Subject: Cam indexer for our dial assembly machines

Hello,

We build rotary assembly machines and need a cam indexer with a flange output table: a steady input turn becomes steps of a level dial. We expect to take 300 a year. It is a mid-priced product. Cost matters, but a dial that stops in the wrong place costs us more.

The dial makes eight stops, one for each input turn, at 60 steps a minute. It should rest for at least 75 degrees of each turn and hold without a brake. A loaded dial has an inertia of 100 kg m². Our stations press down with up to 9.5 kN in all and sideways with 13 kN at the table face. Fixtures at 250 mm radius must stop within 0.05 mm either way. Our fitters must be able to take up play with the unit bolted down.

The middle must stand still, carry fixed tooling and pass air lines through a clear 50 mm hole.

It has to fit our present machines:
- Bed: four M12 bolts, 330 x 275 mm, centred on the dial.
- Input: level shaft, 120 mm above the bed and 180 mm from the dial's axis. Both ends 48 h6 with a 14 x 9 key to DIN 6885, 80 mm long. Belt pull up to 10 kN at mid-key.
- Dial: 190 mm spigot, eight M10 on 240 mm.
- Fixed tooling: eight M10 on 110 mm.
- Guards: eight M8 on 365 mm. Motor plates: four M8 on 170 mm round each shaft end.

Keep it within 600 mm over the shaft ends, 540 mm deep, 320 mm high and 220 kg. It runs two shifts indoors at 5 to 35 °C, and no oil may reach the work.

The maker is a general machine works with sawing, sheet cutting, welding, turning, five-axis milling, and cylindrical and surface grinding. Foundries, forges, heat treaters, platers and bearing dealers are within reach.

Regards,
Head of machine design

## Design

**What the dial asks of the mesh**

1. **Motion.** I give 270 degrees of input to the step and 90 to the rest. At 60 rpm the step lasts 0.75 s. A modified sine law starts and ends without a jump in acceleration. Its peak is 5.53 x 0.785 rad / 0.75² = 7.7 rad/s², so the dial needs 100 x 7.7 = 770 N m. I design for 1,000 N m, which leaves room for friction and uneven loading.

2. **Other load cases.** These are 9.5 kN down and 13 kN sideways at the table face, and 10 kN of belt pull. The table turns at most 1.76 x 45/270 = 0.293 times as fast as the input, so 1,000 N m there asks for 293 N m at the shaft before friction.

**A rib that can be wedged tight**

3. **Globoidal cam, radial rollers.** The alternative is a barrel cam under upright rollers. With the shaft 180 mm from the dial's axis, those rollers run at about 180 mm radius, and with 47 mm rollers the rotor is 407 mm across. The bed bolts lie 215 mm from the axis, which leaves 11 mm for housing wall and bolt head. Its parallel rib also cannot be wedged. Radial rollers reach only 111 mm out, and the rib between two of them is tapered. Moving the cam towards the table therefore removes the play.

4. **Rollers and flanks.** Eight followers, 47 x 24 mm, run at 99 mm mean radius. At the steepest part of the track the force is 1,000 / 0.099 / cos 19.7° = 10.7 kN. The cam's throat leaves 21.5 mm of contact, which gives 0.418 x √(10,700 x 206,000 / (21.5 x 23.5)) = about 870 MPa, which calls for a nitrided flank. During the step each roller bears on one flank and the other is relieved by 0.7 mm, so the roller is not driven both ways. Two rollers share the load for one degree of table at the hand-over. In the rest, two rollers straddle the straight rib and lock the dial.

5. **Taking up play from outside.** Shims under bearing blocks would mean dismantling. Instead, each input bearing sits in a cartridge whose outside is 0.3 mm off its bore. Turning both by 30 degrees closes the centres by 0.3 x (cos 35° − cos 65°) = 0.12 mm. The rib is cut for exactly that distance. The shaft rises 0.1 mm, which the height shim under the turret allows for.

**A still middle inside a turning table**

6. **Fixed column, turret around it.** Bearings outside the turret are the alternative. A bearing only 20 mm thick round the 172 mm turret, in a seat 10 mm thick, reaches 116 mm from the axis. The 200 mm cam leaves that radius free only below 49 mm and above 191 mm height. Over a 32 mm floor, 17 mm remain for the lower bearing. Inside the turret, two 110 x 150 x 25 taper roller bearings fit with 191 mm between the cones' back faces.

7. **Column.** It is C45 with a 60 mm bore. At its 109 mm neck the side load gives 13,000 x 198 / 115,500 = 22 MPa. The centre plate on top carries the tooling and clamps the upper cone, which preloads both bearings through a ground shim.

8. **Turret and table are separate.** The turret is quenched and tempered 42CrMo4 for the follower studs; the table is C45. Eight M10 screws join them. At an assumed 40 kN each and friction of 0.1 they hold 32 kN, against 1,000 / 0.101 = 9.9 kN. A dowel fixes the angle.

**The shaft and the way out for cam thrust**

9. **Shaft.** It is 42CrMo4, 50 mm at the bearings. Taking the belt pull right back to the R2 fillet gives 10,000 x 139 / 12,270 = 113 MPa, before the notch effect.

10. **Thrust.** About 10 kN runs along the cam into collar or nut, shaft, bearing, retaining ring and cartridge. The cartridge's flange bears on the inside of the wall, so no screws carry this thrust. The rings also preload the bearings and centre the cam. Brass shoes, wedged by cone-point screws, lock rings and cartridges without marking them.

**Keeping oil in and grease up**

11. Oil to the sight glass, 100 mm above the bed, covers the lower output bearing. The upper one runs in grease, held by a 0.3 mm gap between turret and column and renewed through a nipple in the table's rim. Lip seals close the four turning gaps; O-rings seal the cartridges, the retaining rings and both column ends.

**How each piece is made at 300 a year**

- **Housing:** sand-cast iron. A pattern pays at this number and gives the closed oil room in one piece, where a weldment needs many oil-tight seams. It asks for draft, fillets, core openings and machining stock. Both axes are bored in one holding.
- **Cam:** turned from a toughened ring of 41CrAlMo7, track milled on five axes from the ground bore, then nitrided, which moves the steel little. Cylindrical and surface grinders cannot follow the track, so the flanks are polished. The root needs a radius for the ball cutter.
- **Input shaft:** turned, keyways milled, seats ground; it needs reliefs and ground fillets.
- **Turret:** turned from a heat-treated ring, all eight follower bores indexed in one set-up.
- **Table, column, centre plate:** turned C45, drilled, tapped and ground. Table and plate are chromed. Threads are blind where oil could escape.
- **Cartridges, retaining rings:** turned C45, blackened. The cartridge's bore is turned in jaws bored off centre.
- **Lock shoes:** sawn brass rod.
- **Shims:** laser cut, ground to the thickness measured at assembly.
- **Bought:** bearings, cam followers, seals, O-rings, screws, cam key, lock nut, dowel, nipple and oil fittings.

**Order of assembly**

1. Put four shoes in the housing, then the cartridges from inside, then their lock screws.
2. Lower the cam through the 280 mm well; its plan diagonal is 231 mm. Slide the keyed shaft through it and tighten the lock nut.
3. Fit input bearings, retaining rings with shoes and screws, and shaft seals.
4. Screw the column down from below. Add height shim, lower cone and table seal.
5. Build the turret aside with cups, dowel, table, followers, set screws and nipple.
6. With the cam in mid-rest, lower the turret so that two rollers straddle the rib.
7. Grease and fit the upper cone, then shim, O-ring, centre seal and centre plate.
8. Set the mesh, lock it, fit the oil fittings, fill, run in and measure.

**Check against the brief**

| Target | Verdict |
|---|---|
| Eight stops, one per turn | Met |
| Rest of at least 75° | Met: 90° |
| 60 steps a minute, 100 kg m² | To be tested; pressure may near 980 MPa at the hand-over, where contact is shorter |
| Holds without a brake | Met up to the mesh's 1,000 N m: two rollers straddle the rib. The 13 kN side push exceeds that if its line passes more than 77 mm from the dial's axis; the buyer has to say where it acts, and beyond 77 mm the dial support must take it |
| 0.05 mm at 250 mm radius | To be tested on every unit, as the flanks are not ground; missed while the full side load acts, at roughly 0.13 mm |
| Play taken up in place | Met, but any motor plate comes off first |
| 9.5 kN down, 13 kN sideways | To be tested; column at 22 MPa from the side push, plus 21 MPa if the whole press acts at 250 mm radius, where the tilt is still to be worked out |
| 10 kN belt pull | To be tested for fatigue at the fillets |
| Still centre, 50 mm hole | Met: 60 mm |
| 600 x 540 x 320 mm | Met: 536 x 480 x 290 mm |
| 220 kg | Met: 190 kg |
| Bed, shaft, dial, tooling and screw patterns | Met in size, but the h6 of the shaft ends has yet to be put on the drawing; motor-plate holes sit 0.3 mm off the shaft's axis |
| Two shifts, 5 to 35 °C, no oil on the work | To be tested, once the life of followers and bearings has been calculated |
| Mid-priced | Not costed; needs a unit cost at 300 a year before release |

Weak spots:
- Full side load may move the table by roughly 0.13 mm, an estimate. A station that must keep 0.05 mm under that push needs a support on the bed that backs the dial during the rest, at extra cost and with its stiffness still to be worked out; until then it should not push sideways that hard.
- The shaft can deliver far more torque than the mesh bears, so a dial that can jam needs an overload clutch. It has to slip between table and dial: an eighth of the way into the step the table turns only 0.073 times as fast as the shaft, so 293 N m at the shaft could still put 4,000 N m on the mesh. The clutch's size, and how it finds its angle again, are still to be worked out; until then a jam can break the mesh.
- The motor should stop only in the rest. An emergency stop cannot wait for that, so I set the drive's braking ramp to 0.5 s from 60 rpm, and a motor brake may grip only after it. The ramp slows the shaft by 12.6 rad/s². With the cam's own motion, the dial then slows by at most √(7.7² + (0.22 x 12.6)²) + 0.073 x 12.6 = 9.1 rad/s², which puts 910 N m on the mesh, under its 1,000 N m. The dial runs on by up to 25 degrees. Before a loaded dial runs, the stopping time has to be tested, and the guards placed to suit it and the delay of the controls.
- Changing the table seal or followers means lifting out the turret.

Dial support and overload clutch belong to the machine around the indexer and are not in the model that follows.

design.py (build123d, millimetres) builds the pieces and their assembly, and ends with product, the parts list, where each made piece names the folder of its shop programs. Its other words: bodies: what moves as one, the first standing still; joins: how the copies of a body hold; joints: a tree, each at 0 in the pose drawn; followers: pushed along until they touch; order: each copy with the way it comes from, and how far; show: about six seconds of the product at work; stands: false if it is held, hung or bolted down; mounted: what a wall, door or bench holds; pushed: stays until it is moved on; carries: the load of its use; yearly: how many are made in a year; spec: the ratings, loads, sizes and flows of such a product; fills: oil, gas, sand, potting or vacuum in a vessel, not drawn; tolerances: datums, sizes and fits that matter, by piece.

FILE: design.py
"""Table-type roller gear cam indexer, size 180: eight stops, one for each turn of the input shaft."""
from math import atan2, cos, degrees, pi, radians, sin, sqrt, tan

from build123d import *

CENTRES, AXIS_Z = 180, 120
STOPS, DRIVE_ANGLE = 8, 270
STEP, DWELL = 360 / STOPS, 360 - DRIVE_ANGLE

# Fits, edges and fastenings
SLIP, SNUG, TIGHT, CUP_TIGHT = 0.03, 0.01, 0.03, 0.05  # play and interference on the diameter
EDGE, BREAK = 1.5, 1
LEAD, LEAD_L, LIP_LEAD, LIP_LEAD_L = 1, 3, 2, 4  # lead-ins for seals and O-rings, and for the lips of the large seals
RELIEF, RELIEF_W = 0.5, 2  # wheel relief at ground shoulders
CORD, GLAND_DEPTH, GLAND_W = 3, 2.3, 4  # metric O-rings and their grooves
TOP_CORD, TOP_GLAND_DEPTH, TOP_GLAND_W, TOP_GLAND_D = 2, 1.5, 2.7, 104  # between column and centre plate
G14, G12 = 13.16, 20.96  # ISO 228 G1/4 and G1/2
PITCH = {6: 1, 8: 1.25, 10: 1.5, 12: 1.75, 65: 2, 120: 2, G14: 1.337, G12: 1.814}
SCREW_D, SCREW_L, SCREWS, CLEAR_D, CBORE_D = 10, 30, 8, 11, 18  # ISO 4762 M10
M8, M8_DEPTH, M10_DEPTH, UNDER_TAP, UNDER_REAM = 8, 12, 20, 5, 1  # depths
BETWEEN = 180 / SCREWS

# Housing
HALF, HEIGHT, CORNER, STEP_Y = 180, 240, 97, -90
BOX_HALF, BOX_FRONT, BOX_INSET, BOX_R = 150, -300, 3, 15
FOOT_H, FOOT_CORNER, FOOT_R, FOOT_HOLE, FOOT_X, FOOT_Y = 33, 145, 10, 14, 165, 137.5  # for M12 bolts
BOSS_D, BOSS_Z, TOP_CIRCLE, SIDE_CIRCLE = 330, 250, 365, 170
WALL, FLOOR, CAST_R, ROOM_R, WELL_D, TUNNEL_HALF, VAULT_R = 25, 15, 8, 20, 280, 95, 53  # cored inside
MAIN_FLOOR, PAD_D, PAD_Z, PAD_FOOT_D = 30, 184, 32, 300  # the floor that carries the column slopes down to the cam box
DRAIN_Y, DRAIN_Z = -163, 17
DRAIN_THREAD, DRAIN_D, DRAIN_L, PLUG_L = 13, 10, 105, 10
SIGHT_Z, FILLER_Z, PORT_SEAT_D, PORT_SEAT = 100, 195, 38, 8  # sunk into the back wall
THRUST_AT, THRUST_D = TUNNEL_HALF + 3, 166  # inside seats of the cartridges' flanges

# ISO 355 bearings 30310 and 32922 (bore, outside, width, cone, cup, corner)
INPUT_BEARING, OUTPUT_BEARING = (50, 110, 29.25, 27, 23, 2.5), (110, 150, 25, 25, 20, 1.5)
# Lip seals of DIN 3760 form AS in trade sizes (shaft, outside, width)
SHAFT_SEAL, CENTRE_SEAL, TABLE_SEAL = (50, 70, 10), (150, 175, 14), (260, 290, 16)

# Followers, measured from the table's axis, and globoidal cam
ROLLER_D, ROLLER_W, ROLLER_AT, RIB_D, RIB_W, RACE_D = 47, 24, 87, 32, 3, 28
STUD_D, STUD_L, STUD_AT, SPOT_FACE_D = 22, 26, ROLLER_AT - RIB_W, 34
STUD_GROOVE, STUD_GROOVE_W, SET_AT = 1.5, 6.5, 64
SET_D, SET_L, SET_SEAT_D, SET_SEAT_AT = 6, 20, 8, 22  # ISO 4027, at 45 degrees from outside into the corner of the stud's groove
CAM_D, CAM_W, CAM_BORE, THROAT_R, TRACK_FLOOR, ROOT_R = 200, 134, 70, 88.5, 116.5, 5.5
CAM_END_D, CAM_RIM_W = 188, 108
TRIM_R, TRIM_W, TRIM_AT, TRIM_FROM, TRIM_ARC = 103, 50, 30, 215, 255  # the rib's thin ends are cut away where they carry no roller
TAKE_UP = 0.12  # the rib is cut for centres this much closer; turning the eccentric cartridges takes it up
IDLE_RELIEF, HANDOVER, OVERLAP, RAMP = 0.7, 2, 1, 4  # a flank carries from just past the cam's middle until the next has taken over
SECTIONS = 80  # in each move of the track
KEY_W, KEY_H, KEY_L, KEY_SINK, KEY_RISE = 20, 12, 100, 7.5, 4.9  # DIN 6885

# Input shaft, eccentric cartridges, retaining rings
SHAFT_HALF, END_D, END_L, END_R = 268, 48, 82, 4
JOURNAL_R, PULLEY_AT = 2, 230  # ground fillet at the bearing shoulders; where a belt pulls
END_KEY_W, END_KEY_L, END_KEY_SINK = 14, 80, 5.5  # DIN 6885, open at the end, facing the table in mid-dwell
COLLAR_D, COLLAR_W, NUT_THREAD, NUT_W, SEAT_END = 85, 15, 65, 14, 3 - CAM_W / 2
CARTRIDGE_D, RIM_D, RIM_T = 148, 160, 6  # the flange inside the wall takes the cam's thrust
CARTRIDGE_AT = THRUST_AT - RIM_T
CARTRIDGE_L = BOX_HALF - CARTRIDGE_AT
ECCENTRIC, GLAND_AT, THREAD_L, THREAD_RELIEF = 0.3, 7, 13, 5
MARK_AT, MARK_ANGLE = 67, -35  # the spanner hole on the thick side, and its angle from the table when backed off
SEAT_Y, SEAT_Z = ECCENTRIC * cos(radians(MARK_ANGLE)) - CENTRES, AXIS_Z + ECCENTRIC * sin(radians(MARK_ANGLE))
RING_D, PIN_D, PIN_CIRCLE, SEAL_SINK = 120, 6, 95, 1
RING_L, RING_BORE, RING_RECESS_D, RING_RECESS, PIN_DEPTH, NOSE_D = 30, 58, 96, 4, 8, INPUT_BEARING[1] - 0.1
RING_AT = BOX_HALF - RING_L
JOURNAL_AT = RING_AT - INPUT_BEARING[2]

# Locks of cartridges and rings: an ISO 4027 cone point, reached from the side, wedges a brass shoe across
SHOE_D, SHOE_L, SHOE_HOLE, SHOE_ROOM, SHOE_SLANT = 6, 10.5, 6.2, 16, 10  # slanted, so that the drill passes the mouth of the bore
LOCK_L, LOCK_AT, LOCK_THREAD, LOCK_ANGLES = 10, 21, 28, (45, -45)  # deep in the two M8 holes nearer the table; 8 Nm
RING_LOCK_AT, RING_LOCK_THREAD = 7.5, 14  # 4 Nm

# Table and fixed centre plate
TABLE_D, TABLE_TOP, TABLE_T, TABLE_CIRCLE, HUB_D, HUB_TOP = 300, 265, 14, 240, 190, 288
PLATE_TOP, BORE_D, PLATE_CIRCLE, TOOL_CIRCLE, PLATE_CBORE, TOOL_DEPTH = 290, 60, 88, 110, 15, 15
NIPPLE_ANGLE, NIPPLE_Z, NIPPLE_L = 56, TABLE_TOP - TABLE_T / 2, 8  # in the table's rim; greases the upper bearing and centre seal

# Hollow column, and the turret that turns on it
COLUMN_TOP, BASE_D, BASE_T, BASE_CIRCLE, BASE_CBORE, BASE_GLAND_D = 263, 172, 30, 135, 13, 158
BASE_SCREW_L, SHOULDER_AT = 35, 35  # a puller's jaws go in beside the shoulder, under the lower cone
SPIGOT_D, SPIGOT_L, PILOT_D, PILOT_L, PILOT_ROOM, SHIM_D, SHIM_BORE, SHIM_T = 100, PAD_Z - 1, 68, 20, 22, 118, 110.5, 2.5
COLUMN_L, LAND = COLUMN_TOP - PAD_Z, SHIM_T + OUTPUT_BEARING[3]
TURRET_D, CAGE_D, CAGE_ROOM, REGISTER_D = 172, 141, 4, 170
TURRET_BORE, TOP_LAND = 110.6, 50  # a gap seal on the column's top land keeps the grease in the upper bearing
OUTLET_D, OUTLET_L, OUTLET_AT, OUTLET_SLANT, OUTLET_SEAT_D = 8, 28, 63, 40, 10  # spent grease leaves under that bearing
AIR_Z = 165  # the air leaves the turret here as the oil rises through the lower bearing
TABLE_Z, FLANGE_D, FLANGE_T, FLANGE_CIRCLE = 230, 226, 15, 202
DOWEL_D, DOWEL_L, DOWEL_SINK, VENT_D = 10, 28, 10, 6  # shut in between flange and table
LOWER_Z, UPPER_Z = PAD_Z + SHOULDER_AT + SHIM_T, COLUMN_TOP - SHIM_T
CUP_SET_BACK = OUTPUT_BEARING[2] - OUTPUT_BEARING[4]
TURRET_Z = LOWER_Z + CUP_SET_BACK
TURRET_L = UPPER_Z - CUP_SET_BACK - TURRET_Z

UP, DOWN = (Align.CENTER, Align.CENTER, Align.MIN), (Align.CENTER, Align.CENTER, Align.MAX)
SIDE_FACES = [Plane((side * BOX_HALF, SEAT_Y, SEAT_Z), x_dir=(0, 1, 0), z_dir=(side, 0, 0)).location for side in (1, -1)]
LOCK_HOLES = [face * Rot(0, 0, angle) * Pos(SIDE_CIRCLE / 2, 0) for face in SIDE_FACES for angle in LOCK_ANGLES]
RING_LOCK_HOLES = [Rot(0, 0, angle) * Pos(-PIN_CIRCLE / 2, 0) for angle in (90, -90)]
SET_POINT = Location((SET_AT, 0, STUD_D / 2 - STUD_GROOVE), (0, 45, 0))
NIPPLE_SEAT = Rot(0, 0, NIPPLE_ANGLE) * Location((TABLE_D / 2, 0, NIPPLE_Z - TABLE_Z), (0, 90, 0))
GREASE_OUTLET = Rot(0, 0, NIPPLE_ANGLE) * Location((OUTLET_AT, 0, TURRET_L - OUTPUT_BEARING[4] - CAGE_ROOM), (0, 180 - OUTLET_SLANT, 0))
AIR_VENT = Location((TURRET_D / 2, 0, AIR_Z - TURRET_Z), (0, 90, 0))


def both_sides(half):
    return half + [(-x, y) for x, y in reversed(half)]


BODY_PLAN = both_sides([(BOX_HALF, -CENTRES), (BOX_HALF, STEP_Y), (HALF - EDGE, STEP_Y), (HALF, STEP_Y + EDGE),
                        (HALF, CORNER), (CORNER, HALF)])
FOOT_PLAN = both_sides([(HALF, -CENTRES), (HALF, FOOT_CORNER), (FOOT_CORNER, HALF)])


def turned(*section):
    """Revolves a half section of (diameter, z) corners about z."""
    with BuildSketch(Plane.XZ, mode=Mode.PRIVATE) as half:
        Polygon(*[(d / 2, z) for d, z in section], align=None)
    revolve(half.sketch, Axis.Z)


def groove(d, depth, start, width):
    """Cuts a groove round the outside diameter d."""
    with BuildSketch(Plane.XY.offset(start), mode=Mode.PRIVATE) as ring:
        Circle(d / 2 + 1)
        Circle(d / 2 - depth, mode=Mode.SUBTRACT)
    extrude(ring.sketch, width, mode=Mode.SUBTRACT)


def face_groove(mean_d, width, z, depth):
    with BuildSketch(Plane.XY.offset(z), mode=Mode.PRIVATE) as ring:
        Circle((mean_d + width) / 2)
        Circle((mean_d - width) / 2, mode=Mode.SUBTRACT)
    extrude(ring.sketch, depth, mode=Mode.SUBTRACT)


def tap_drill(d):
    return round(d - PITCH[d] + 0.01, 1)


def blind_hole(d, depth, tapped=True):
    """The room of a tapped or reamed hole under z = 0, with its drilled end."""
    core, end = (tap_drill(d), depth + UNDER_TAP) if tapped else (d - 0.2, depth + UNDER_REAM)
    with BuildPart(mode=Mode.PRIVATE) as hole:
        turned((0, 0), (d, 0), (d, -depth), (core, -depth), (core, -end), (0, -end - core / 2 * tan(radians(20))))
    return hole.part


def shoe_place(reach, shoe_at):
    return Location((-reach, 0, -shoe_at), (0, 90 + SHOE_SLANT, 0))


def lock_hole(d, depth, reach, shoe_at):
    """The room of a lock screw under z = 0, and of its shoe toward -x."""
    with BuildPart(mode=Mode.PRIVATE) as cross:
        turned((0, -SHOE_D), (SHOE_HOLE, -SHOE_D), (SHOE_HOLE, SHOE_ROOM), (0, SHOE_ROOM + SHOE_HOLE / 2 * tan(radians(31))))
    return blind_hole(d, depth) + shoe_place(reach, shoe_at) * cross.part


def led_bore(d, depth):
    """The room of a bore under z = 0, with a lead-in for a seal."""
    with BuildPart(mode=Mode.PRIVATE) as bore:
        turned((0, 0), (d + 2 * LEAD, 0), (d, -LEAD_L), (d, -depth), (0, -depth))
    return bore.part


def hex_socket(across_flats, z, depth):
    with BuildSketch(Plane.XY.offset(z), mode=Mode.PRIVATE) as socket:
        RegularPolygon(across_flats / 2, 6, major_radius=False)
    extrude(socket.sketch, -depth, mode=Mode.SUBTRACT)


def oil_room():
    """The cored inside of the housing"""
    with BuildPart(mode=Mode.PRIVATE) as tunnel:
        with BuildSketch(Plane.XZ) as section:
            with Locations((0, AXIS_Z)):
                Rectangle(2 * TUNNEL_HALF, HEIGHT - 2 * FLOOR)
            fillet(section.vertices().group_by(Axis.Y)[-1], VAULT_R)
            fillet(section.vertices().group_by(Axis.Y)[0], ROOM_R)
        extrude(amount=-BOX_FRONT - FLOOR)
        fillet(tunnel.edges().group_by(Axis.Y)[0], CAST_R)
    with BuildPart(mode=Mode.PRIVATE) as well:
        with Locations((0, 0, MAIN_FLOOR)):
            Cylinder(WELL_D / 2, BOSS_Z, align=UP)
        fillet(well.edges().group_by(Axis.Z)[0], CAST_R)
    with BuildPart(mode=Mode.PRIVATE) as room:
        with BuildSketch(Plane.XY.offset(MAIN_FLOOR)) as plan:
            Polygon(*both_sides([(HALF, STEP_Y), (HALF, CORNER), (CORNER, HALF)]), align=None)
            offset(amount=-WALL)
            fillet(plan.vertices(), ROOM_R)
        extrude(amount=HEIGHT - FLOOR - MAIN_FLOOR)
        fillet(room.edges().filter_by(Plane.XY), CAST_R)
        add([tunnel.part, well.part])
        with Locations((0, 0, FLOOR)):
            Cone(PAD_FOOT_D / 2, PAD_D / 2, PAD_Z - FLOOR, align=UP, mode=Mode.SUBTRACT)
    return room.part


def make_housing():
    room, m8, drain = oil_room(), blind_hole(M8, M8_DEPTH), blind_hole(G14, DRAIN_THREAD)
    seal_seat, cartridge_seat = led_bore(*TABLE_SEAL[1:]), led_bore(CARTRIDGE_D, BOX_HALF - THRUST_AT)
    drain_way = blind_hole(DRAIN_D, DRAIN_L - UNDER_REAM, tapped=False)
    lock = lock_hole(M8, LOCK_THREAD, (SIDE_CIRCLE - CARTRIDGE_D) / 2, LOCK_AT)
    with BuildPart() as feet:
        with BuildSketch() as plan:
            Polygon(*FOOT_PLAN, align=None)
            fillet(plan.vertices().group_by(Axis.Y)[0], FOOT_R)
        extrude(amount=FOOT_H)
        chamfer(feet.edges().group_by(Axis.Z)[-1], EDGE)
    with BuildPart() as cam_box:
        with Locations((0, BOX_FRONT / 2, AXIS_Z)):
            Box(2 * BOX_HALF, -BOX_FRONT, HEIGHT - 2 * BOX_INSET)
        fillet(cam_box.edges(), BOX_R)
    with BuildPart() as housing:
        with BuildSketch():
            Polygon(*BODY_PLAN, align=None)
        extrude(amount=HEIGHT)
        chamfer(housing.edges().group_by(Axis.Z)[-1], EDGE)
        Cylinder(BOSS_D / 2, BOSS_Z, align=UP)
        chamfer(housing.edges().group_by(Axis.Z)[-1], EDGE)
        add([feet.part, cam_box.part])
        add(room, mode=Mode.SUBTRACT)
        with Locations((0, 0, BOSS_Z)):
            add(seal_seat, mode=Mode.SUBTRACT)
        with Locations((0, 0, HEIGHT)), PolarLocations(TOP_CIRCLE / 2, SCREWS, BETWEEN):
            add(m8, mode=Mode.SUBTRACT)
        with GridLocations(2 * FOOT_X, 2 * FOOT_Y, 2, 2):
            Hole(FOOT_HOLE / 2, FOOT_H)
        Hole(SPIGOT_D / 2, PAD_Z)  # seat and screws of the column
        with Locations(Rot(180, 0, 0)), PolarLocations(BASE_CIRCLE / 2, SCREWS, BETWEEN):
            CounterBoreHole(CLEAR_D / 2, CBORE_D / 2, BASE_CBORE, PAD_Z)
        for side in (1, -1):
            with Locations(Location((0, SEAT_Y, SEAT_Z), (0, -side * 90, 0))):
                Cylinder(THRUST_D / 2, THRUST_AT, align=DOWN, mode=Mode.SUBTRACT)
                with Locations((0, 0, -THRUST_AT)):
                    add(cartridge_seat, mode=Mode.SUBTRACT)
        with Locations(*SIDE_FACES), PolarLocations(SIDE_CIRCLE / 2, 4, 45):
            add(m8, mode=Mode.SUBTRACT)
        with Locations(*LOCK_HOLES):
            add(lock, mode=Mode.SUBTRACT)
        with Locations(Location((-HALF, DRAIN_Y, DRAIN_Z), (0, -90, 0))):
            add([drain, drain_way], mode=Mode.SUBTRACT)
        with Locations(*[Location((0, HALF, z), (-90, 0, 0)) for z in (SIGHT_Z, FILLER_Z)]):
            CounterBoreHole(G12 / 2, PORT_SEAT_D / 2, PORT_SEAT, WALL)
    return housing.part


def table_angle(cam_angle):
    """Modified sine motion, both angles counted from the middle of a dwell."""
    turns, rest = divmod(cam_angle - DWELL / 2, 360)
    t = min(rest / DRIVE_ANGLE, 1)
    if 1 / 8 < t < 7 / 8:
        s = 2 + pi * t - 9 / 4 * sin((4 * t + 1) * pi / 3)
    else:
        s = 4 * round(t) + pi * t - sin(4 * pi * t) / 4
    return STEP * (turns + s / (4 + pi))


def track_section(cam_angle):
    """The lines along which a roller meets or passes each flank, closed over the track's floor and mouth."""
    swing = radians(table_angle(cam_angle) - STEP / 2)
    rate = (table_angle(cam_angle + 0.01) - table_angle(cam_angle - 0.01)) / 0.02

    def point(along, aside):
        radius = CENTRES - TAKE_UP - along * cos(swing)
        lead = atan2(along * rate, radius)
        across = aside * cos(lead)
        place = Vector(radius + across * sin(swing), aside * sin(lead), along * sin(swing) + across * cos(swing))
        return place.rotate(Axis.Z, -cam_angle)

    def eased(angle):
        u = min(1, max(0, HANDOVER - angle, angle - HANDOVER - STEP - OVERLAP) / RAMP)
        return IDLE_RELIEF * (u - sin(2 * pi * u) / (2 * pi))

    mouth, root, sag = STUD_AT - 2, TRACK_FLOOR - ROOT_R, ROOT_R * (1 - cos(pi / 4))
    flanks = {side: side * (ROLLER_D / 2 + eased(-side * degrees(swing))) for side in (1, -1)}
    with BuildLine(mode=Mode.PRIVATE) as section:
        for side, flank in flanks.items():
            top, middle, foot = (point(along, flank) for along in (mouth, (mouth + root) / 2, root))
            Bezier(top, 2 * middle - (top + foot) / 2, foot)
            ThreePointArc(foot, point(TRACK_FLOOR - sag, flank - side * sag), point(TRACK_FLOOR, flank - side * ROOT_R))
        Line(point(TRACK_FLOOR, flanks[1] - ROOT_R), point(TRACK_FLOOR, flanks[-1] + ROOT_R))
        Line(point(mouth, flanks[1]), point(mouth, flanks[-1]))
    return section.wire()


def make_cam():
    """One tapered rib on a toughened core, finish-milled from the ground bore, then nitrided and polished"""
    starts = [DWELL / 2 + 360 * turn for turn in (-1, 0, 1)]  # a roller enters, crosses the middle and leaves
    moves = [Solid.make_loft([track_section(start + DRIVE_ANGLE * k / SECTIONS) for k in range(SECTIONS + 1)]) for start in starts]
    dwells = [Solid.revolve(Face(track_section(start)), DWELL, Axis.Z) for start in starts[1:]]
    end = [(CAM_BORE, CAM_W / 2 - BREAK), (CAM_BORE + 2 * BREAK, CAM_W / 2), (CAM_END_D, CAM_W / 2), (CAM_D, CAM_RIM_W / 2)]
    with BuildPart() as cam:
        with BuildSketch(Plane.XZ):
            Polygon(*[(d / 2, -z) for d, z in end], *[(d / 2, z) for d, z in reversed(end)], align=None)
            with Locations((CENTRES, 0)):
                Circle(THROAT_R, mode=Mode.SUBTRACT)
        revolve(axis=Axis.Z)
        with BuildSketch(Plane.XY.offset(TRIM_AT), Plane.XY.rotated((180, 0, 0)).offset(TRIM_AT)):
            SlotArc(Edge.make_circle(TRIM_R, start_angle=-TRIM_FROM - TRIM_ARC, end_angle=-TRIM_FROM), TRIM_W)
        extrude(amount=CAM_W / 2, mode=Mode.SUBTRACT)
        for track in moves + dwells:
            add(track, mode=Mode.SUBTRACT)
        Box(CAM_BORE / 2 + KEY_RISE, KEY_W, CAM_W, align=(Align.MIN, Align.CENTER, Align.CENTER), mode=Mode.SUBTRACT)
    return cam.part


def make_input_shaft():
    """The cam slides onto its keyed seat, and the nut clamps it against the collar."""
    track, seat, neck = SHAFT_SEAL[0] - SLIP, INPUT_BEARING[0] + TIGHT, SHAFT_HALF - END_L
    end = [(seat, JOURNAL_AT), (seat, RING_AT), (track, RING_AT), (track, neck - BREAK), (END_D, neck), (END_D, SHAFT_HALF), (0, SHAFT_HALF)]
    shoulder = CAM_W / 2
    with BuildPart() as shaft:
        turned(*[(d, -z) for d, z in reversed(end)],
               (NUT_THREAD - 2 * EDGE, -JOURNAL_AT), (NUT_THREAD, EDGE - JOURNAL_AT), (NUT_THREAD, SEAT_END),
               (CAM_BORE - 2 * LEAD, SEAT_END), (CAM_BORE - SNUG, SEAT_END + LEAD_L), (CAM_BORE - SNUG, shoulder),
               (COLLAR_D, shoulder), (COLLAR_D, shoulder + COLLAR_W), (NUT_THREAD, JOURNAL_AT), *end)
        fillet(shaft.edges().group_by(Axis.Z)[0] + shaft.edges().group_by(Axis.Z)[-1], END_R)
        groove(NUT_THREAD, EDGE, SEAT_END, -THREAD_RELIEF)
        groove(CAM_BORE, RELIEF, shoulder, -RELIEF_W)
        fillet([shaft.edges().sort_by_distance((0, 0, z))[0] for z in (JOURNAL_AT, -JOURNAL_AT)], JOURNAL_R)
        with BuildSketch(Plane.YZ.offset(CAM_BORE / 2 - KEY_SINK)):
            SlotOverall(KEY_L, KEY_W, rotation=90)
        with BuildSketch(Plane.YZ.offset(END_D / 2 - END_KEY_SINK)):
            with Locations((0, SHAFT_HALF), (0, -SHAFT_HALF)):
                SlotOverall(2 * END_KEY_L, END_KEY_W, rotation=90)
        extrude(amount=KEY_H, mode=Mode.SUBTRACT)
    return shaft.part


def make_cartridge():
    """Its outside lies off its bore: turned by its spanner hole, which marks the thick side, it wedges the rib between the rollers."""
    bore, floor = INPUT_BEARING[1], CARTRIDGE_L - THREAD_L - THREAD_RELIEF
    with BuildPart() as outside:
        turned((0, BREAK), (bore + 4 * BREAK, BREAK), (bore + 6 * BREAK, 0), (RIM_D - 2 * BREAK, 0), (RIM_D, BREAK), (RIM_D, RIM_T),
               (CARTRIDGE_D - SLIP, RIM_T), (CARTRIDGE_D - SLIP, CARTRIDGE_L - BREAK), (CARTRIDGE_D - 2 * BREAK, CARTRIDGE_L), (0, CARTRIDGE_L))
        groove(CARTRIDGE_D, RELIEF, RIM_T, RELIEF_W)
        groove(CARTRIDGE_D, GLAND_DEPTH, RIM_T + GLAND_AT - GLAND_W / 2, GLAND_W)
    with BuildPart() as inside:
        turned((0, 0), (bore, 0), (bore, floor - LEAD_L), (bore + 2 * LEAD, floor),
               (RING_D + 1, floor), (RING_D + 1, floor + THREAD_RELIEF), (RING_D, floor + THREAD_RELIEF),
               (RING_D, CARTRIDGE_L - BREAK), (RING_D + 2 * BREAK, CARTRIDGE_L), (0, CARTRIDGE_L))
    with BuildPart() as cartridge:
        with Locations((ECCENTRIC, 0)):
            add(outside.part)
        add(inside.part, mode=Mode.SUBTRACT)
        with Locations((MARK_AT, 0, CARTRIDGE_L)):
            Hole(PIN_D / 2, PIN_DEPTH)
    return cartridge.part


def make_retaining_ring():
    """Screwed against the bearing cup by its M120 x 2 thread; the pair preloads the shaft and centres the cam."""
    thread_at, seal, seal_floor = RING_L - THREAD_L, SHAFT_SEAL[1], RING_L - SEAL_SINK - SHAFT_SEAL[2]
    lock = lock_hole(PIN_D, RING_LOCK_THREAD, (RING_D - PIN_CIRCLE) / 2, RING_LOCK_AT)
    with BuildPart() as ring:
        turned((RING_RECESS_D, 0), (NOSE_D - 2 * LEAD, 0), (NOSE_D, LEAD_L), (NOSE_D, thread_at), (RING_D - 2 * EDGE, thread_at),
               (RING_D, thread_at + EDGE), (RING_D, RING_L - BREAK), (RING_D - 2 * BREAK, RING_L),
               (seal + BREAK, RING_L), (seal, RING_L - BREAK), (seal, seal_floor), (RING_BORE, seal_floor),
               (RING_BORE, RING_RECESS), (RING_RECESS_D, RING_RECESS))
        groove(INPUT_BEARING[1], GLAND_DEPTH, GLAND_AT - GLAND_W / 2, GLAND_W)
        with Locations((0, 0, RING_L)):  # two holes take the spanner, two the lock screws
            with PolarLocations(PIN_CIRCLE / 2, 2):
                Hole(PIN_D / 2, PIN_DEPTH)
            with Locations(*RING_LOCK_HOLES):
                add(lock, mode=Mode.SUBTRACT)
    return ring.part


def make_lock_shoe():
    """The screw's cone bears on its long mitre; the brass marks neither fit nor thread."""
    with BuildPart() as shoe:
        Cylinder(SHOE_D / 2, 2 * SHOE_ROOM)
        split(bisect_by=Plane(Rot(0, -SHOE_SLANT, 0)), keep=Keep.TOP)
        split(bisect_by=Plane(Location((0, 0, SHOE_L), (0, -45 - SHOE_SLANT, 0))), keep=Keep.BOTTOM)
    return shoe.part


def make_column():
    m10, seat = blind_hole(SCREW_D, M10_DEPTH), OUTPUT_BEARING[0]
    with BuildPart() as column:
        turned((BORE_D + 2 * BREAK, -SPIGOT_L), (SPIGOT_D - 2 * BREAK, -SPIGOT_L), (SPIGOT_D - SLIP, BREAK - SPIGOT_L), (SPIGOT_D - SLIP, 0),
               (BASE_D - 2 * BREAK, 0), (BASE_D, BREAK), (BASE_D, BASE_T - BREAK), (BASE_D - 2 * BREAK, BASE_T),
               (SHIM_D, BASE_T), (SHIM_D, SHOULDER_AT), (seat + TIGHT, SHOULDER_AT),
               (seat + TIGHT, SHOULDER_AT + LAND), (seat - 2 * RELIEF, SHOULDER_AT + LAND + LEAD_L),
               (seat - 2 * RELIEF, COLUMN_L - TOP_LAND - LEAD_L), (seat - SNUG, COLUMN_L - TOP_LAND), (seat - SNUG, COLUMN_L - BREAK),
               (seat - BREAK, COLUMN_L), (PILOT_D, COLUMN_L), (PILOT_D, COLUMN_L - PILOT_ROOM), (BORE_D, COLUMN_L - PILOT_ROOM),
               (BORE_D, BREAK - SPIGOT_L))
        groove(seat, RELIEF, SHOULDER_AT, RELIEF_W)
        face_groove(BASE_GLAND_D, GLAND_W, 0, GLAND_DEPTH)
        face_groove(TOP_GLAND_D, TOP_GLAND_W, COLUMN_L, -TOP_GLAND_DEPTH)
        with Locations(Rot(180, 0, 0)), PolarLocations(BASE_CIRCLE / 2, SCREWS, BETWEEN):
            add(m10, mode=Mode.SUBTRACT)
        with Locations((0, 0, COLUMN_L)), PolarLocations(PLATE_CIRCLE / 2, SCREWS, BETWEEN):
            add(m10, mode=Mode.SUBTRACT)
    return column.part


def make_shim():
    """Ground to suit: the lower one sets the turret's height, the upper one its bearings' preload."""
    with BuildPart() as shim:
        Cylinder(SHIM_D / 2, SHIM_T, align=UP)
        Hole(SHIM_BORE / 2)
    return shim.part


def make_turret():
    seat, cup, face = OUTPUT_BEARING[1], OUTPUT_BEARING[4], TABLE_Z - TURRET_Z
    dowel = blind_hole(DOWEL_D, DOWEL_SINK, tapped=False)
    mouth = [(TURRET_BORE, cup + CAGE_ROOM), (CAGE_D, cup + CAGE_ROOM), (CAGE_D, cup), (seat - CUP_TIGHT, cup),
             (seat - CUP_TIGHT, BREAK), (seat + 2 * BREAK, 0)]
    with BuildPart() as turret:
        turned(*mouth, (TURRET_D - 2 * BREAK, 0), (TURRET_D, BREAK), (TURRET_D, face - FLANGE_T), (FLANGE_D, face - FLANGE_T),
               (FLANGE_D, face), (REGISTER_D - SLIP, face), (REGISTER_D - SLIP, TURRET_L - BREAK), (REGISTER_D - 2 * BREAK, TURRET_L),
               *[(d, TURRET_L - z) for d, z in reversed(mouth)])
        with PolarLocations(STUD_AT, STOPS, STEP / 2), Locations(Location((0, 0, AXIS_Z - TURRET_Z), (0, 90, 0))):
            CounterBoreHole(STUD_D / 2, SPOT_FACE_D / 2, 0, STUD_AT / 2)
        with Locations((0, 0, AXIS_Z - TURRET_Z)), PolarLocations(0, STOPS, STEP / 2), Locations(SET_POINT * Pos(0, 0, SET_SEAT_AT)):
            Cylinder(SET_D / 2, SET_SEAT_AT + SET_D / 2, align=DOWN, mode=Mode.SUBTRACT)
            Cylinder(SET_SEAT_D / 2, SET_L, align=UP, mode=Mode.SUBTRACT)
        with Locations(GREASE_OUTLET * Pos(0, 0, OUTLET_L)):
            CounterBoreHole(OUTLET_D / 2, OUTLET_SEAT_D / 2, 0, OUTLET_L + OUTLET_D)
        with Locations(AIR_VENT):
            Hole(VENT_D / 2, TURRET_D / 2)
        with Locations((0, 0, face)):
            with PolarLocations(FLANGE_CIRCLE / 2, SCREWS, BETWEEN):
                Hole(CLEAR_D / 2, FLANGE_T)
            with Locations((FLANGE_CIRCLE / 2, 0)):
                add(dowel, mode=Mode.SUBTRACT)
                Hole(VENT_D / 2, FLANGE_T)
    return turret.part


def make_table():
    m10, dowel = blind_hole(SCREW_D, M10_DEPTH), blind_hole(DOWEL_D, M10_DEPTH, tapped=False)
    nipple = blind_hole(M8, M8_DEPTH)
    face, top, skirt, seal = TABLE_TOP - TABLE_Z, HUB_TOP - TABLE_Z, TABLE_SEAL[0], CENTRE_SEAL[1]
    with BuildPart() as table:
        turned((REGISTER_D + 2 * EDGE, 0), (skirt - 2 * LIP_LEAD, 0), (skirt, LIP_LEAD_L), (skirt, face - TABLE_T), (TABLE_D, face - TABLE_T),
               (TABLE_D, face - EDGE), (TABLE_D - 2 * EDGE, face), (HUB_D, face), (HUB_D, top - EDGE), (HUB_D - 2 * EDGE, top),
               (seal + BREAK, top), (seal, top - BREAK), (seal, top - CENTRE_SEAL[2]), (REGISTER_D, top - CENTRE_SEAL[2]), (REGISTER_D, EDGE))
        with Locations((0, 0, face)), PolarLocations(TABLE_CIRCLE / 2, SCREWS):  # for the dial, and for two DIN 580 lifting eyes
            add(m10, mode=Mode.SUBTRACT)
        with Locations(Rot(180, 0, 0)):  # screwed and dowelled to the turret
            with PolarLocations(FLANGE_CIRCLE / 2, SCREWS, BETWEEN):
                add(m10, mode=Mode.SUBTRACT)
            with Locations((FLANGE_CIRCLE / 2, 0)):
                add(dowel, mode=Mode.SUBTRACT)
        with Locations(NIPPLE_SEAT):
            add(nipple, mode=Mode.SUBTRACT)
            Hole(tap_drill(M8) / 2, TABLE_D / 2)
    return table.part


def make_centre_plate():
    m10, d, top = blind_hole(SCREW_D, TOOL_DEPTH), CENTRE_SEAL[0], PLATE_TOP - COLUMN_TOP
    with BuildPart() as plate:
        turned((BORE_D, -PILOT_L), (PILOT_D - 2 * BREAK, -PILOT_L), (PILOT_D - SLIP, BREAK - PILOT_L), (PILOT_D - SLIP, 0),
               (d - 2 * LIP_LEAD, 0), (d, LIP_LEAD_L), (d, top - BREAK), (d - BREAK, top), (BORE_D, top))
        with Locations((0, 0, top)):
            with PolarLocations(PLATE_CIRCLE / 2, SCREWS, BETWEEN):
                CounterBoreHole(CLEAR_D / 2, CBORE_D / 2, PLATE_CBORE)
            with PolarLocations(TOOL_CIRCLE / 2, SCREWS):
                add(m10, mode=Mode.SUBTRACT)
    return plate.part


def make_bearing(bore, outside, width, cone_w, cup_w, corner):
    """Cone and cup of a taper roller bearing, the cone's back face at z = 0; rollers and cage are one with the cone"""
    rib, small, large = (bore + (outside - bore) * share for share in (0.4, 0.65, 0.85))
    with BuildPart() as cup:
        turned((large, width - cup_w), (outside, width - cup_w), (outside, width - EDGE), (outside - 2 * EDGE, width), (small, width))
    with BuildPart() as cone:
        turned((bore, corner), (bore + 2 * corner, 0), (rib, 0), (large - 0.1, width - cup_w), (small - 0.1, width), (bore, width))
        split(bisect_by=Plane.XY.offset(cone_w), keep=Keep.BOTTOM)
    return cone.part, cup.part


def make_lip_seal(shaft, outside, width):
    """Open to the oil at z = 0."""
    with BuildPart() as seal:
        turned((outside - 4, 0), (outside + 0.2, 0), (outside + 0.2, width), (shaft + 0.5, width), (shaft + 2, width / 2), (shaft - 0.2, 2),
               (shaft + 2, 1), (shaft + 5, 1), (shaft + 5, width - 3), (outside - 4, width - 3))
    return seal.part


def make_o_ring(mean_d, cord=CORD):
    with BuildPart() as ring:
        Torus(mean_d / 2, cord / 2)
    return ring.part


def make_follower_stud():
    with BuildPart() as stud:
        turned((0, -STUD_L), (STUD_D - BREAK, -STUD_L), (STUD_D + TIGHT, BREAK - STUD_L), (STUD_D + TIGHT, 0),
               (RIB_D, 0), (RIB_D, RIB_W + ROLLER_W), (0, RIB_W + ROLLER_W))
        groove(STUD_D, STUD_GROOVE, SET_AT - STUD_AT, STUD_GROOVE_W)
        groove(RIB_D, (RIB_D - RACE_D) / 2, RIB_W, ROLLER_W - RIB_W)
    return stud.part


def make_follower_roller():
    """The shell and its needles as one"""
    with BuildPart() as roller:
        turned((RACE_D + SLIP, RIB_W + 0.1), (ROLLER_D, RIB_W + 0.1), (ROLLER_D, RIB_W + ROLLER_W - BREAK),
               (ROLLER_D - 2 * BREAK, RIB_W + ROLLER_W), (RIB_D + 0.4, RIB_W + ROLLER_W), (RIB_D + 0.4, ROLLER_W - 0.1),
               (RACE_D + SLIP, ROLLER_W - 0.1))
    return roller.part


def make_screw(length):
    with BuildPart() as screw:
        turned((0, -length), (SCREW_D - 1.2, -length), (SCREW_D, 0.6 - length), (SCREW_D, 0), (16, 0), (16, 9), (14.2, 10), (0, 10))
        hex_socket(8, 10, 5.5)
    return screw.part


def make_set_screw(d, length):
    """ISO 4027, the apex of its cone at the origin."""
    with BuildPart() as screw:
        turned((0, d / 8), (d / 4, d / 8), (d, d / 2), (d, d / 8 + length), (0, d / 8 + length))
        hex_socket(d / 2, d / 8 + length, d / 2)
    return screw.part


def make_grease_nipple():
    """Its ball valve is drawn solid"""
    with BuildPart() as nipple:
        turned((0, -NIPPLE_L), (M8, -NIPPLE_L), (M8, 0), (5, 0), (2, -2), (0, -2))
        Box(M8, 1.2, 1, align=DOWN, mode=Mode.SUBTRACT)
    return nipple.part


def make_dowel():
    with BuildPart() as dowel:
        Cylinder(DOWEL_D / 2, DOWEL_L, align=UP)
        chamfer(dowel.edges().filter_by(GeomType.CIRCLE), BREAK)
    return dowel.part


def make_key():
    with BuildPart() as key:
        with BuildSketch(Plane.YZ):
            SlotOverall(KEY_L, KEY_W, rotation=90)
        extrude(amount=KEY_H)
    return key.part


def make_lock_nut():
    """Its locking insert and grub screw, reached through the top opening, are left out"""
    with BuildPart() as nut:
        Cylinder(COLLAR_D / 2, NUT_W, align=UP)
        Hole(NUT_THREAD / 2)
        with PolarLocations(COLLAR_D / 2, 4):
            Box(6, 7, NUT_W, align=UP, mode=Mode.SUBTRACT)
    return nut.part


def make_oil_fitting(window):
    """A G1/2 plug with a hexagon head; its glass, or its air passage and filter, is drawn solid"""
    with BuildPart() as plug:
        with BuildSketch():
            RegularPolygon(12, 6, major_radius=False)
        extrude(amount=PORT_SEAT)
        Cylinder(G12 / 2, PLUG_L, align=DOWN)
        with Locations((0, 0, PORT_SEAT)):
            Hole(window / 2, 2)
    return plug.part


def make_drain_plug():
    """Its taper thread is drawn parallel"""
    with BuildPart() as plug:
        Cylinder(G14 / 2, PLUG_L, align=DOWN)
        hex_socket(7, 0, 5)
    return plug.part


def lock_places(holes, shoe_at, reach):
    """The screws of these holes, and their shoes, which bear so far from each screw's axis."""
    shoe = shoe_place(reach, shoe_at)
    mitre = (shoe * Pos(0, 0, SHOE_L)).position
    return [hole * Pos(0, 0, mitre.Z + mitre.X) for hole in holes], [hole * shoe for hole in holes]

if __name__ == "__main__":
    camshaft = Pos(0, -CENTRES, AXIS_Z) * Plane.YZ.location
    sides, eccentrics = ([Plane((0, -CENTRES, AXIS_Z), x_dir=way, z_dir=(side, 0, 0)).location for side in (1, -1)]
                         for way in ((0, 0, -1), Vector(0, 1, 0).rotate(Axis.X, MARK_ANGLE)))
    column_seats = [Pos(0, 0, LOWER_Z), Location((0, 0, UPPER_Z), (180, 0, 0))]
    spokes = [Pos(0, 0, AXIS_Z) * Rot(0, 0, STEP / 2 - 90 - k * STEP) for k in range(STOPS)]
    stud_seat, flip = Location((STUD_AT, 0, 0), (0, 90, 0)), Rot(180, 0, 0)
    lock_screws, cartridge_shoes = lock_places(LOCK_HOLES, LOCK_AT, (SIDE_CIRCLE - CARTRIDGE_D + SLIP) / 2)
    ring_screws, ring_shoes = lock_places([side * Pos(0, 0, BOX_HALF) * hole for side in sides for hole in RING_LOCK_HOLES],
                                          RING_LOCK_AT, (sqrt(RING_D ** 2 - SHOE_D ** 2) - PIN_CIRCLE) / 2)
    input_cone, input_cup = make_bearing(*INPUT_BEARING)
    output_cone, output_cup = make_bearing(*OUTPUT_BEARING)
    cartridge, ring, shim, stud, roller = make_cartridge(), make_retaining_ring(), make_shim(), make_follower_stud(), make_follower_roller()
    screw, base_screw, set_screw, shoe = make_screw(SCREW_L), make_screw(BASE_SCREW_L), make_set_screw(SET_D, SET_L), make_lock_shoe()
    assembly = Compound(children=[
        Location() * make_housing(),  # Housing-1
        camshaft * make_cam(),  # Cam-1
        camshaft * make_input_shaft(),  # Input shaft-1
        camshaft * Pos(CAM_BORE / 2 - KEY_SINK, 0, 0) * make_key(),  # Cam key-1
        sides[1] * Pos(0, 0, CAM_W / 2) * make_lock_nut(),  # Lock nut-1
        *[side * Pos(0, 0, JOURNAL_AT) * input_cone for side in sides],  # Input bearing cone
        *[side * Pos(0, 0, JOURNAL_AT) * input_cup for side in sides],  # Input bearing cup
        *[side * Pos(0, 0, CARTRIDGE_AT) * cartridge for side in eccentrics],  # Cartridge
        *[side * Pos(ECCENTRIC, 0, THRUST_AT + GLAND_AT) * make_o_ring(CARTRIDGE_D - GLAND_DEPTH) for side in eccentrics],  # Cartridge O-ring
        *[place * shoe for place in cartridge_shoes + ring_shoes],  # Lock shoe
        *[place * make_set_screw(M8, LOCK_L) for place in lock_screws],  # Lock screw
        *[place * make_set_screw(PIN_D, LOCK_L) for place in ring_screws],  # Ring screw
        *[side * Pos(0, 0, RING_AT) * ring for side in sides],  # Retaining ring
        *[side * Pos(0, 0, RING_AT + GLAND_AT) * make_o_ring(INPUT_BEARING[1] - GLAND_DEPTH) for side in sides],  # Retainer O-ring
        *[side * Pos(0, 0, RING_AT + RING_L - SEAL_SINK - SHAFT_SEAL[2]) * make_lip_seal(*SHAFT_SEAL) for side in sides],  # Shaft seal
        Pos(0, 0, PAD_Z) * make_column(),  # Column-1
        Pos(0, 0, PAD_Z + GLAND_DEPTH / 2) * make_o_ring(BASE_GLAND_D),  # Column O-ring-1
        *[Pos(0, 0, BASE_CBORE) * place * flip * base_screw for place in PolarLocations(BASE_CIRCLE / 2, SCREWS, BETWEEN)],  # Column screw
        *[place * Pos(0, 0, -SHIM_T) * shim for place in column_seats],  # Shim
        *[place * output_cone for place in column_seats],  # Output bearing cone
        *[place * output_cup for place in column_seats],  # Output bearing cup
        Pos(0, 0, TURRET_Z) * make_turret(),  # Turret-1
        *[spoke * stud_seat * stud for spoke in spokes],  # Follower stud
        *[spoke * stud_seat * roller for spoke in spokes],  # Follower roller
        *[spoke * SET_POINT * set_screw for spoke in spokes],  # Set screw
        Pos(0, 0, TABLE_Z) * make_table(),  # Table-1
        Pos(0, 0, TABLE_Z) * NIPPLE_SEAT * make_grease_nipple(),  # Grease nipple-1
        *[Pos(0, 0, TABLE_Z - FLANGE_T) * place * flip * screw for place in PolarLocations(FLANGE_CIRCLE / 2, SCREWS, BETWEEN)],  # Table screw
        Pos(FLANGE_CIRCLE / 2, 0, TABLE_Z - DOWEL_SINK) * make_dowel(),  # Dowel-1
        Pos(0, 0, BOSS_Z - TABLE_SEAL[2]) * make_lip_seal(*TABLE_SEAL),  # Table seal-1
        Pos(0, 0, COLUMN_TOP - TOP_GLAND_DEPTH / 2) * make_o_ring(TOP_GLAND_D, TOP_CORD),  # Plate O-ring-1
        Pos(0, 0, COLUMN_TOP) * make_centre_plate(),  # Centre plate-1
        *[Pos(0, 0, PLATE_TOP - PLATE_CBORE) * place * screw for place in PolarLocations(PLATE_CIRCLE / 2, SCREWS, BETWEEN)],  # Plate screw
        Pos(0, 0, HUB_TOP - CENTRE_SEAL[2]) * make_lip_seal(*CENTRE_SEAL),  # Centre seal-1
        Location((0, HALF - PORT_SEAT, SIGHT_Z), (-90, 0, 0)) * make_oil_fitting(16),  # Sight glass-1
        Location((0, HALF - PORT_SEAT, FILLER_Z), (-90, 0, 0)) * make_oil_fitting(8),  # Filler plug-1
        Location((-HALF, DRAIN_Y, DRAIN_Z), (0, -90, 0)) * make_drain_plug(),  # Drain plug-1
    ])


def copies(name, count):
    return [f"{name}-{k + 1}" for k in range(count)]


def thread(male, d, start, end):
    return [{"male": male, "d": d, "pitch": PITCH[d], "from": [0, 0, start], "to": [0, 0, end]}]


def cone_point(d, length):
    return {"bought": f"cone point set screw ISO 4027 M{d} x {length} with nylon patch", "material": "steel", "finish": "blackened steel",
            "threads": thread(True, d, d / 8 + length, d / 2)}


def put(names, way, travel):
    return {"put": names, "from": way, "travel": travel}


ABOVE, BELOW, RIGHT, LEFT, BEHIND = [0, 0, 1], [0, 0, -1], [1, 0, 0], [-1, 0, 0], [0, 1, 0]
ENDS = {1: RIGHT, 2: LEFT}
RADIALS = {k + 1: Vector(0, -1, 0).rotate(Axis.Z, STEP / 2 - k * STEP) for k in range(STOPS)}
STEEL, NITRILE = {"material": "bearing steel 100Cr6", "finish": "steel"}, {"material": "rubber NBR", "finish": "black rubber"}
FOLLOWER = {"bought": "needle roller cam follower 47 x 24, grooved plain stud 22 x 26", **STEEL}

product = {
    "name": "Roller gear cam indexer, table type, size 180",
    "yearly": 300,
    "pieces": {
        "Housing": {"folder": "housing", "material": "cast iron", "finish": "#a4a4a6 paint"},  # the grade is GJL-250
        "Cam": {"folder": "cam", "material": "nitriding steel 41CrAlMo7", "finish": "steel"},
        "Input shaft": {"folder": "input_shaft", "material": "alloy steel 42CrMo4", "finish": "steel",
                        "threads": thread(True, NUT_THREAD, -JOURNAL_AT, -CAM_W / 2)},
        "Cartridge": {"folder": "cartridge", "material": "steel C45", "finish": "blackened steel",
                      "threads": thread(False, RING_D, CARTRIDGE_L, CARTRIDGE_L - THREAD_L)},
        "Retaining ring": {"folder": "retaining_ring", "material": "steel C45", "finish": "blackened steel",
                           "threads": thread(True, RING_D, RING_L, RING_L - THREAD_L)},
        "Column": {"folder": "column", "material": "steel C45", "finish": "steel"},
        "Shim": {"folder": "shim", "material": "steel C45", "finish": "steel"},
        "Turret": {"folder": "turret", "material": "alloy steel 42CrMo4", "finish": "steel"},
        "Table": {"folder": "table", "material": "steel C45", "finish": "satin chrome"},
        "Centre plate": {"folder": "centre_plate", "material": "steel C45", "finish": "satin chrome"},
        "Lock shoe": {"folder": "lock_shoe", "material": "brass C360", "finish": "brass"},
        "Input bearing cone": {"bought": "taper roller bearing 30310", **STEEL},
        "Input bearing cup": {"bought": "taper roller bearing 30310", **STEEL},
        "Output bearing cone": {"bought": "taper roller bearing 32922", **STEEL},
        "Output bearing cup": {"bought": "taper roller bearing 32922", **STEEL},
        "Follower stud": FOLLOWER,
        "Follower roller": FOLLOWER,
        "Shaft seal": {"bought": "radial lip seal 50 x 70 x 10 NBR with dust lip", **NITRILE},
        "Centre seal": {"bought": "radial lip seal 150 x 175 x 14 NBR with dust lip", **NITRILE},
        "Table seal": {"bought": "radial lip seal 260 x 290 x 16 NBR with dust lip", **NITRILE},
        "Cartridge O-ring": {"bought": "ORING 143x3", **NITRILE},
        "Retainer O-ring": {"bought": "ORING 105x3", **NITRILE},
        "Column O-ring": {"bought": "ORING 155x3", **NITRILE},
        "Plate O-ring": {"bought": "ORING 102x2", **NITRILE},
        "Column screw": {"bought": "ISO4762 M10x35 12.9 with thread lock"},
        "Table screw": {"bought": "ISO4762 M10x30 12.9 with thread lock"},
        "Plate screw": {"bought": "ISO4762 M10x30 8.8 with thread lock", "finish": "zinc steel"},
        "Set screw": cone_point(SET_D, SET_L),
        "Lock screw": cone_point(M8, LOCK_L),
        "Ring screw": cone_point(PIN_D, LOCK_L),
        "Grease nipple": {"bought": "slotted flush grease nipple M8", "material": "steel", "finish": "zinc steel",
                          "threads": thread(True, M8, 0, -NIPPLE_L)},
        "Dowel": {"bought": "ISO2338 10x28"},
        "Cam key": {"bought": "parallel key DIN 6885 A 20 x 12 x 100", "material": "steel C45", "finish": "steel"},
        "Lock nut": {"bought": "shaft nut with locking insert KMK 13, M65 x 2", "material": "steel", "finish": "steel",
                     "threads": thread(False, NUT_THREAD, 0, NUT_W)},
        "Sight glass": {"bought": "oil sight glass G1/2 with gasket", "material": "brass", "finish": "brass", "threads": thread(True, G12, 0, -PLUG_L)},
        "Filler plug": {"bought": "breather filler plug G1/2 with gasket", "material": "brass", "finish": "brass", "threads": thread(True, G12, 0, -PLUG_L)},
        "Drain plug": {"bought": "socket pipe plug DIN 906 R1/4 with thread sealant", "material": "steel", "finish": "blackened steel",
                       "threads": thread(True, G14, 0, -PLUG_L)},
    },
    "bodies": {
        "frame": ["Housing-1"],  # cartridges and retaining rings turn while the mesh is set
        "camshaft": ["Input shaft-1", "Cam-1", "Cam key-1", "Lock nut-1", *copies("Input bearing cone", 2)],
        "turret": ["Turret-1", "Table-1", "Centre seal-1", "Grease nipple-1", *copies("Table screw", SCREWS), "Dowel-1",
                   *copies("Output bearing cup", 2), *copies("Follower stud", STOPS), *copies("Set screw", STOPS)],
        **{f"roller {n}": [f"Follower roller-{n}"] for n in RADIALS},
    },
    "joins": [
        ["Output bearing cone-1", "Column-1", "press"],
        ["Table seal-1", "Housing-1", "press"],
        ["Centre seal-1", "Table-1", "press"],
        *[[f"Input bearing cone-{n}", "Input shaft-1", "press"] for n in (1, 2)],
        *[[f"Output bearing cup-{n}", "Turret-1", "press"] for n in (1, 2)],
        *[[f"Shaft seal-{n}", f"Retaining ring-{n}", "press"] for n in (1, 2)],
        *[[f"Follower stud-{n}", "Turret-1", "press"] for n in RADIALS],
    ],
    "joints": [
        {"name": "input", "type": "hinge", "on": "frame", "moves": "camshaft", "at": [0, -CENTRES, AXIS_Z], "axis": RIGHT},
        {"name": "table", "type": "hinge", "on": "frame", "moves": "turret", "at": [0, 0, AXIS_Z], "axis": ABOVE},
        *[{"name": f"roller {n}", "type": "hinge", "on": "turret", "moves": f"roller {n}",
           "at": way * (ROLLER_AT + ROLLER_W / 2) + (0, 0, AXIS_Z), "axis": way} for n, way in RADIALS.items()],
    ],
    # The rib both drives and brakes the table, locks it in dwell, and spins the rollers
    "followers": [{"joint": "table", "between": [f"Follower roller-{n}", "Cam-1"], "pushed": True} for n in RADIALS],
    # The cam lies on packing while the shaft slides through it, cold; lock and ring screws are tightened once the mesh is set.
    "order": [
        {"put": ["Housing-1"]},
        *[put([f"Lock shoe-{n}"], -Plane(hole * shoe_place(0, 0)).z_dir, 20) for n, hole in enumerate(LOCK_HOLES, 1)],
        *[step for n, way in ENDS.items() for step in (
            {"group": f"cartridge {n}", "steps": [{"put": [f"Cartridge-{n}"]}, put([f"Cartridge O-ring-{n}"], way, 60)]},
            {"put": [f"@cartridge {n}"], "path": [[-120 * way[0], 0, 0], [0, CENTRES, 0], [0, 0, 230]]},
            put([f"Lock screw-{2 * n - k}" for k in (0, 1)], way, 40))],
        {"put": ["Cam-1"], "path": [[0, 30, 0], [0, 60, 12], [0, 90, 0], [0, 0, 230]]},
        {"group": "keyed shaft", "steps": [{"put": ["Input shaft-1"]}, put(["Cam key-1"], BEHIND, 20)]},
        put(["@keyed shaft"], RIGHT, 460),
        put(["Lock nut-1"], LEFT, 230),
        *[step for n, way in ENDS.items() for step in (
            put([f"Input bearing cone-{n}", f"Input bearing cup-{n}"], way, 190),
            {"group": f"retainer {n}", "steps": [
                {"put": [f"Retaining ring-{n}"]},
                put([f"Retainer O-ring-{n}"], [-way[0], 0, 0], 20),
                put([f"Lock shoe-{2 * n + 3}"], Vector(way).rotate(Axis.Z, SHOE_SLANT - 90), 20),
                put([f"Lock shoe-{2 * n + 4}"], Vector(way).rotate(Axis.Z, 90 - SHOE_SLANT), 20)]},
            put([f"@retainer {n}"], way, 160),
            put([f"Ring screw-{2 * n - k}" for k in (0, 1)], way, 20),
            put([f"Shaft seal-{n}"], way, 140))],
        {"group": "column", "steps": [{"put": ["Column-1"]}, put(["Column O-ring-1"], BELOW, 30)]},
        put(["@column"], ABOVE, 260),
        put(copies("Column screw", SCREWS), BELOW, 50),
        put(["Shim-1"], ABOVE, 210),
        put(["Output bearing cone-1"], ABOVE, 210),
        put(["Table seal-1"], ABOVE, 40),
        {"group": "turret", "steps": [
            {"put": ["Turret-1"]},
            put(["Output bearing cup-1"], BELOW, 30),
            put(["Output bearing cup-2"], ABOVE, 30),
            put(["Dowel-1"], ABOVE, 50),
            put(["Table-1"], ABOVE, 40),
            put(copies("Table screw", SCREWS), BELOW, 180),
            *[put([f"Follower stud-{n}", f"Follower roller-{n}"], way, 40) for n, way in RADIALS.items()],
            *[put([f"Set screw-{n}"], (way + Vector(ABOVE)).normalized(), 40) for n, way in RADIALS.items()],
            put(["Grease nipple-1"], Plane(NIPPLE_SEAT).z_dir, 20)]},
        put(["@turret"], ABOVE, 210),
        put(["Output bearing cone-2"], ABOVE, 60),
        put(["Shim-2"], ABOVE, 40),
        put(["Plate O-ring-1"], ABOVE, 40),
        put(["Centre seal-1"], ABOVE, 20),
        put(["Centre plate-1"], ABOVE, 50),
        put(copies("Plate screw", SCREWS), ABOVE, 50),
        put(["Drain plug-1"], LEFT, 20),
        put(["Sight glass-1", "Filler plug-1"], BEHIND, 25),
    ],
    "show": [{"move": {"input": 1080}, "seconds": 6, "steady": True}],
    "fills": [{"in": "Housing-1", "of": "mineral oil", "litres": 5.7},
              {"in": "Turret-1", "of": "lithium grease", "litres": 0.18}],  # the grease packs the upper bearing
    "carries": [{"on": ["Table-1"], "newtons": 10800}, {"on": ["Table-1"], "newtons": 14700, "way": RIGHT}],
    "spec": {
        "size": [2 * SHAFT_HALF, HALF - BOX_FRONT, PLATE_TOP], "grams": 190000, "rpm": 120, "celsius": [0, 75],
        "mates": [["Input shaft-1", "keyed shaft 48"], ["Table-1", "PCD 240"], ["Centre plate-1", "PCD 110"],
                  ["Housing-1", "G1/2 port"], ["Housing-1", "G1/4 port"]],
        # One step for each input turn; the motor is the user's, 2.2 kW at 60 rpm.
        "work": [{"drive": "input", "by": "motor", "out": "table", "travel": STEP, "newtons": 1000e3, "rated": 350e3}],
        # The input torque is the peak that shaft and keys bear in a jam; the mesh is rated by the table's torque.
        "loads": [{"joint": "input", "newton_metres": 2120}, {"joint": "table", "newton_metres": 1000},
                  {"on": "Input shaft-1", "newtons": 11800, "way": BELOW, "at": [PULLEY_AT, -CENTRES, AXIS_Z]}],
    },
    "tolerances": {
        "Housing": {"features": [{"at": [side * (BOX_HALF + THRUST_AT) / 2, SEAT_Y, SEAT_Z], "d": CARTRIDGE_D, "size": "H6", "position": 0.03}
                                 for side in (1, -1)]},
        "Cartridge": {"features": [{"at": [ECCENTRIC + CARTRIDGE_D / 2, 0, CARTRIDGE_L / 2], "size": "h5"},
                                   {"at": [INPUT_BEARING[1] / 2, 0, CARTRIDGE_L / 3], "size": "H6"}]},
        # From the bore and the face that seats on the collar, the polished dwell flanks lie within 0.01, at Ra 0.4.
        "Cam": {"datums": [[0, (CAM_BORE + COLLAR_D) / 4, CAM_W / 2], [-CAM_BORE / 2, 0, 0]],
                "features": [{"at": [-CAM_BORE / 2, 0, 0], "size": "H5"}]},
        "Input shaft": {"features": [{"at": [-CAM_BORE / 2, 0, 0], "size": "js5"},
                                     *[{"at": [INPUT_BEARING[0] / 2, 0, side * (JOURNAL_AT + RING_AT) / 2], "size": "h5"} for side in (1, -1)]]},
        "Column": {"features": [{"at": [OUTPUT_BEARING[0] / 2, 0, z], "size": "h5"} for z in (SHOULDER_AT + LAND / 2, COLUMN_L - LAND / 2)]},
        "Turret": {"features": [{"at": way * (STUD_AT - RIB_W) + (0, 0, AXIS_Z - TURRET_Z), "size": "H6", "position": 0.025} for way in RADIALS.values()]},
    },
    "stands": False,
    "mounted": ["Housing-1"],
}
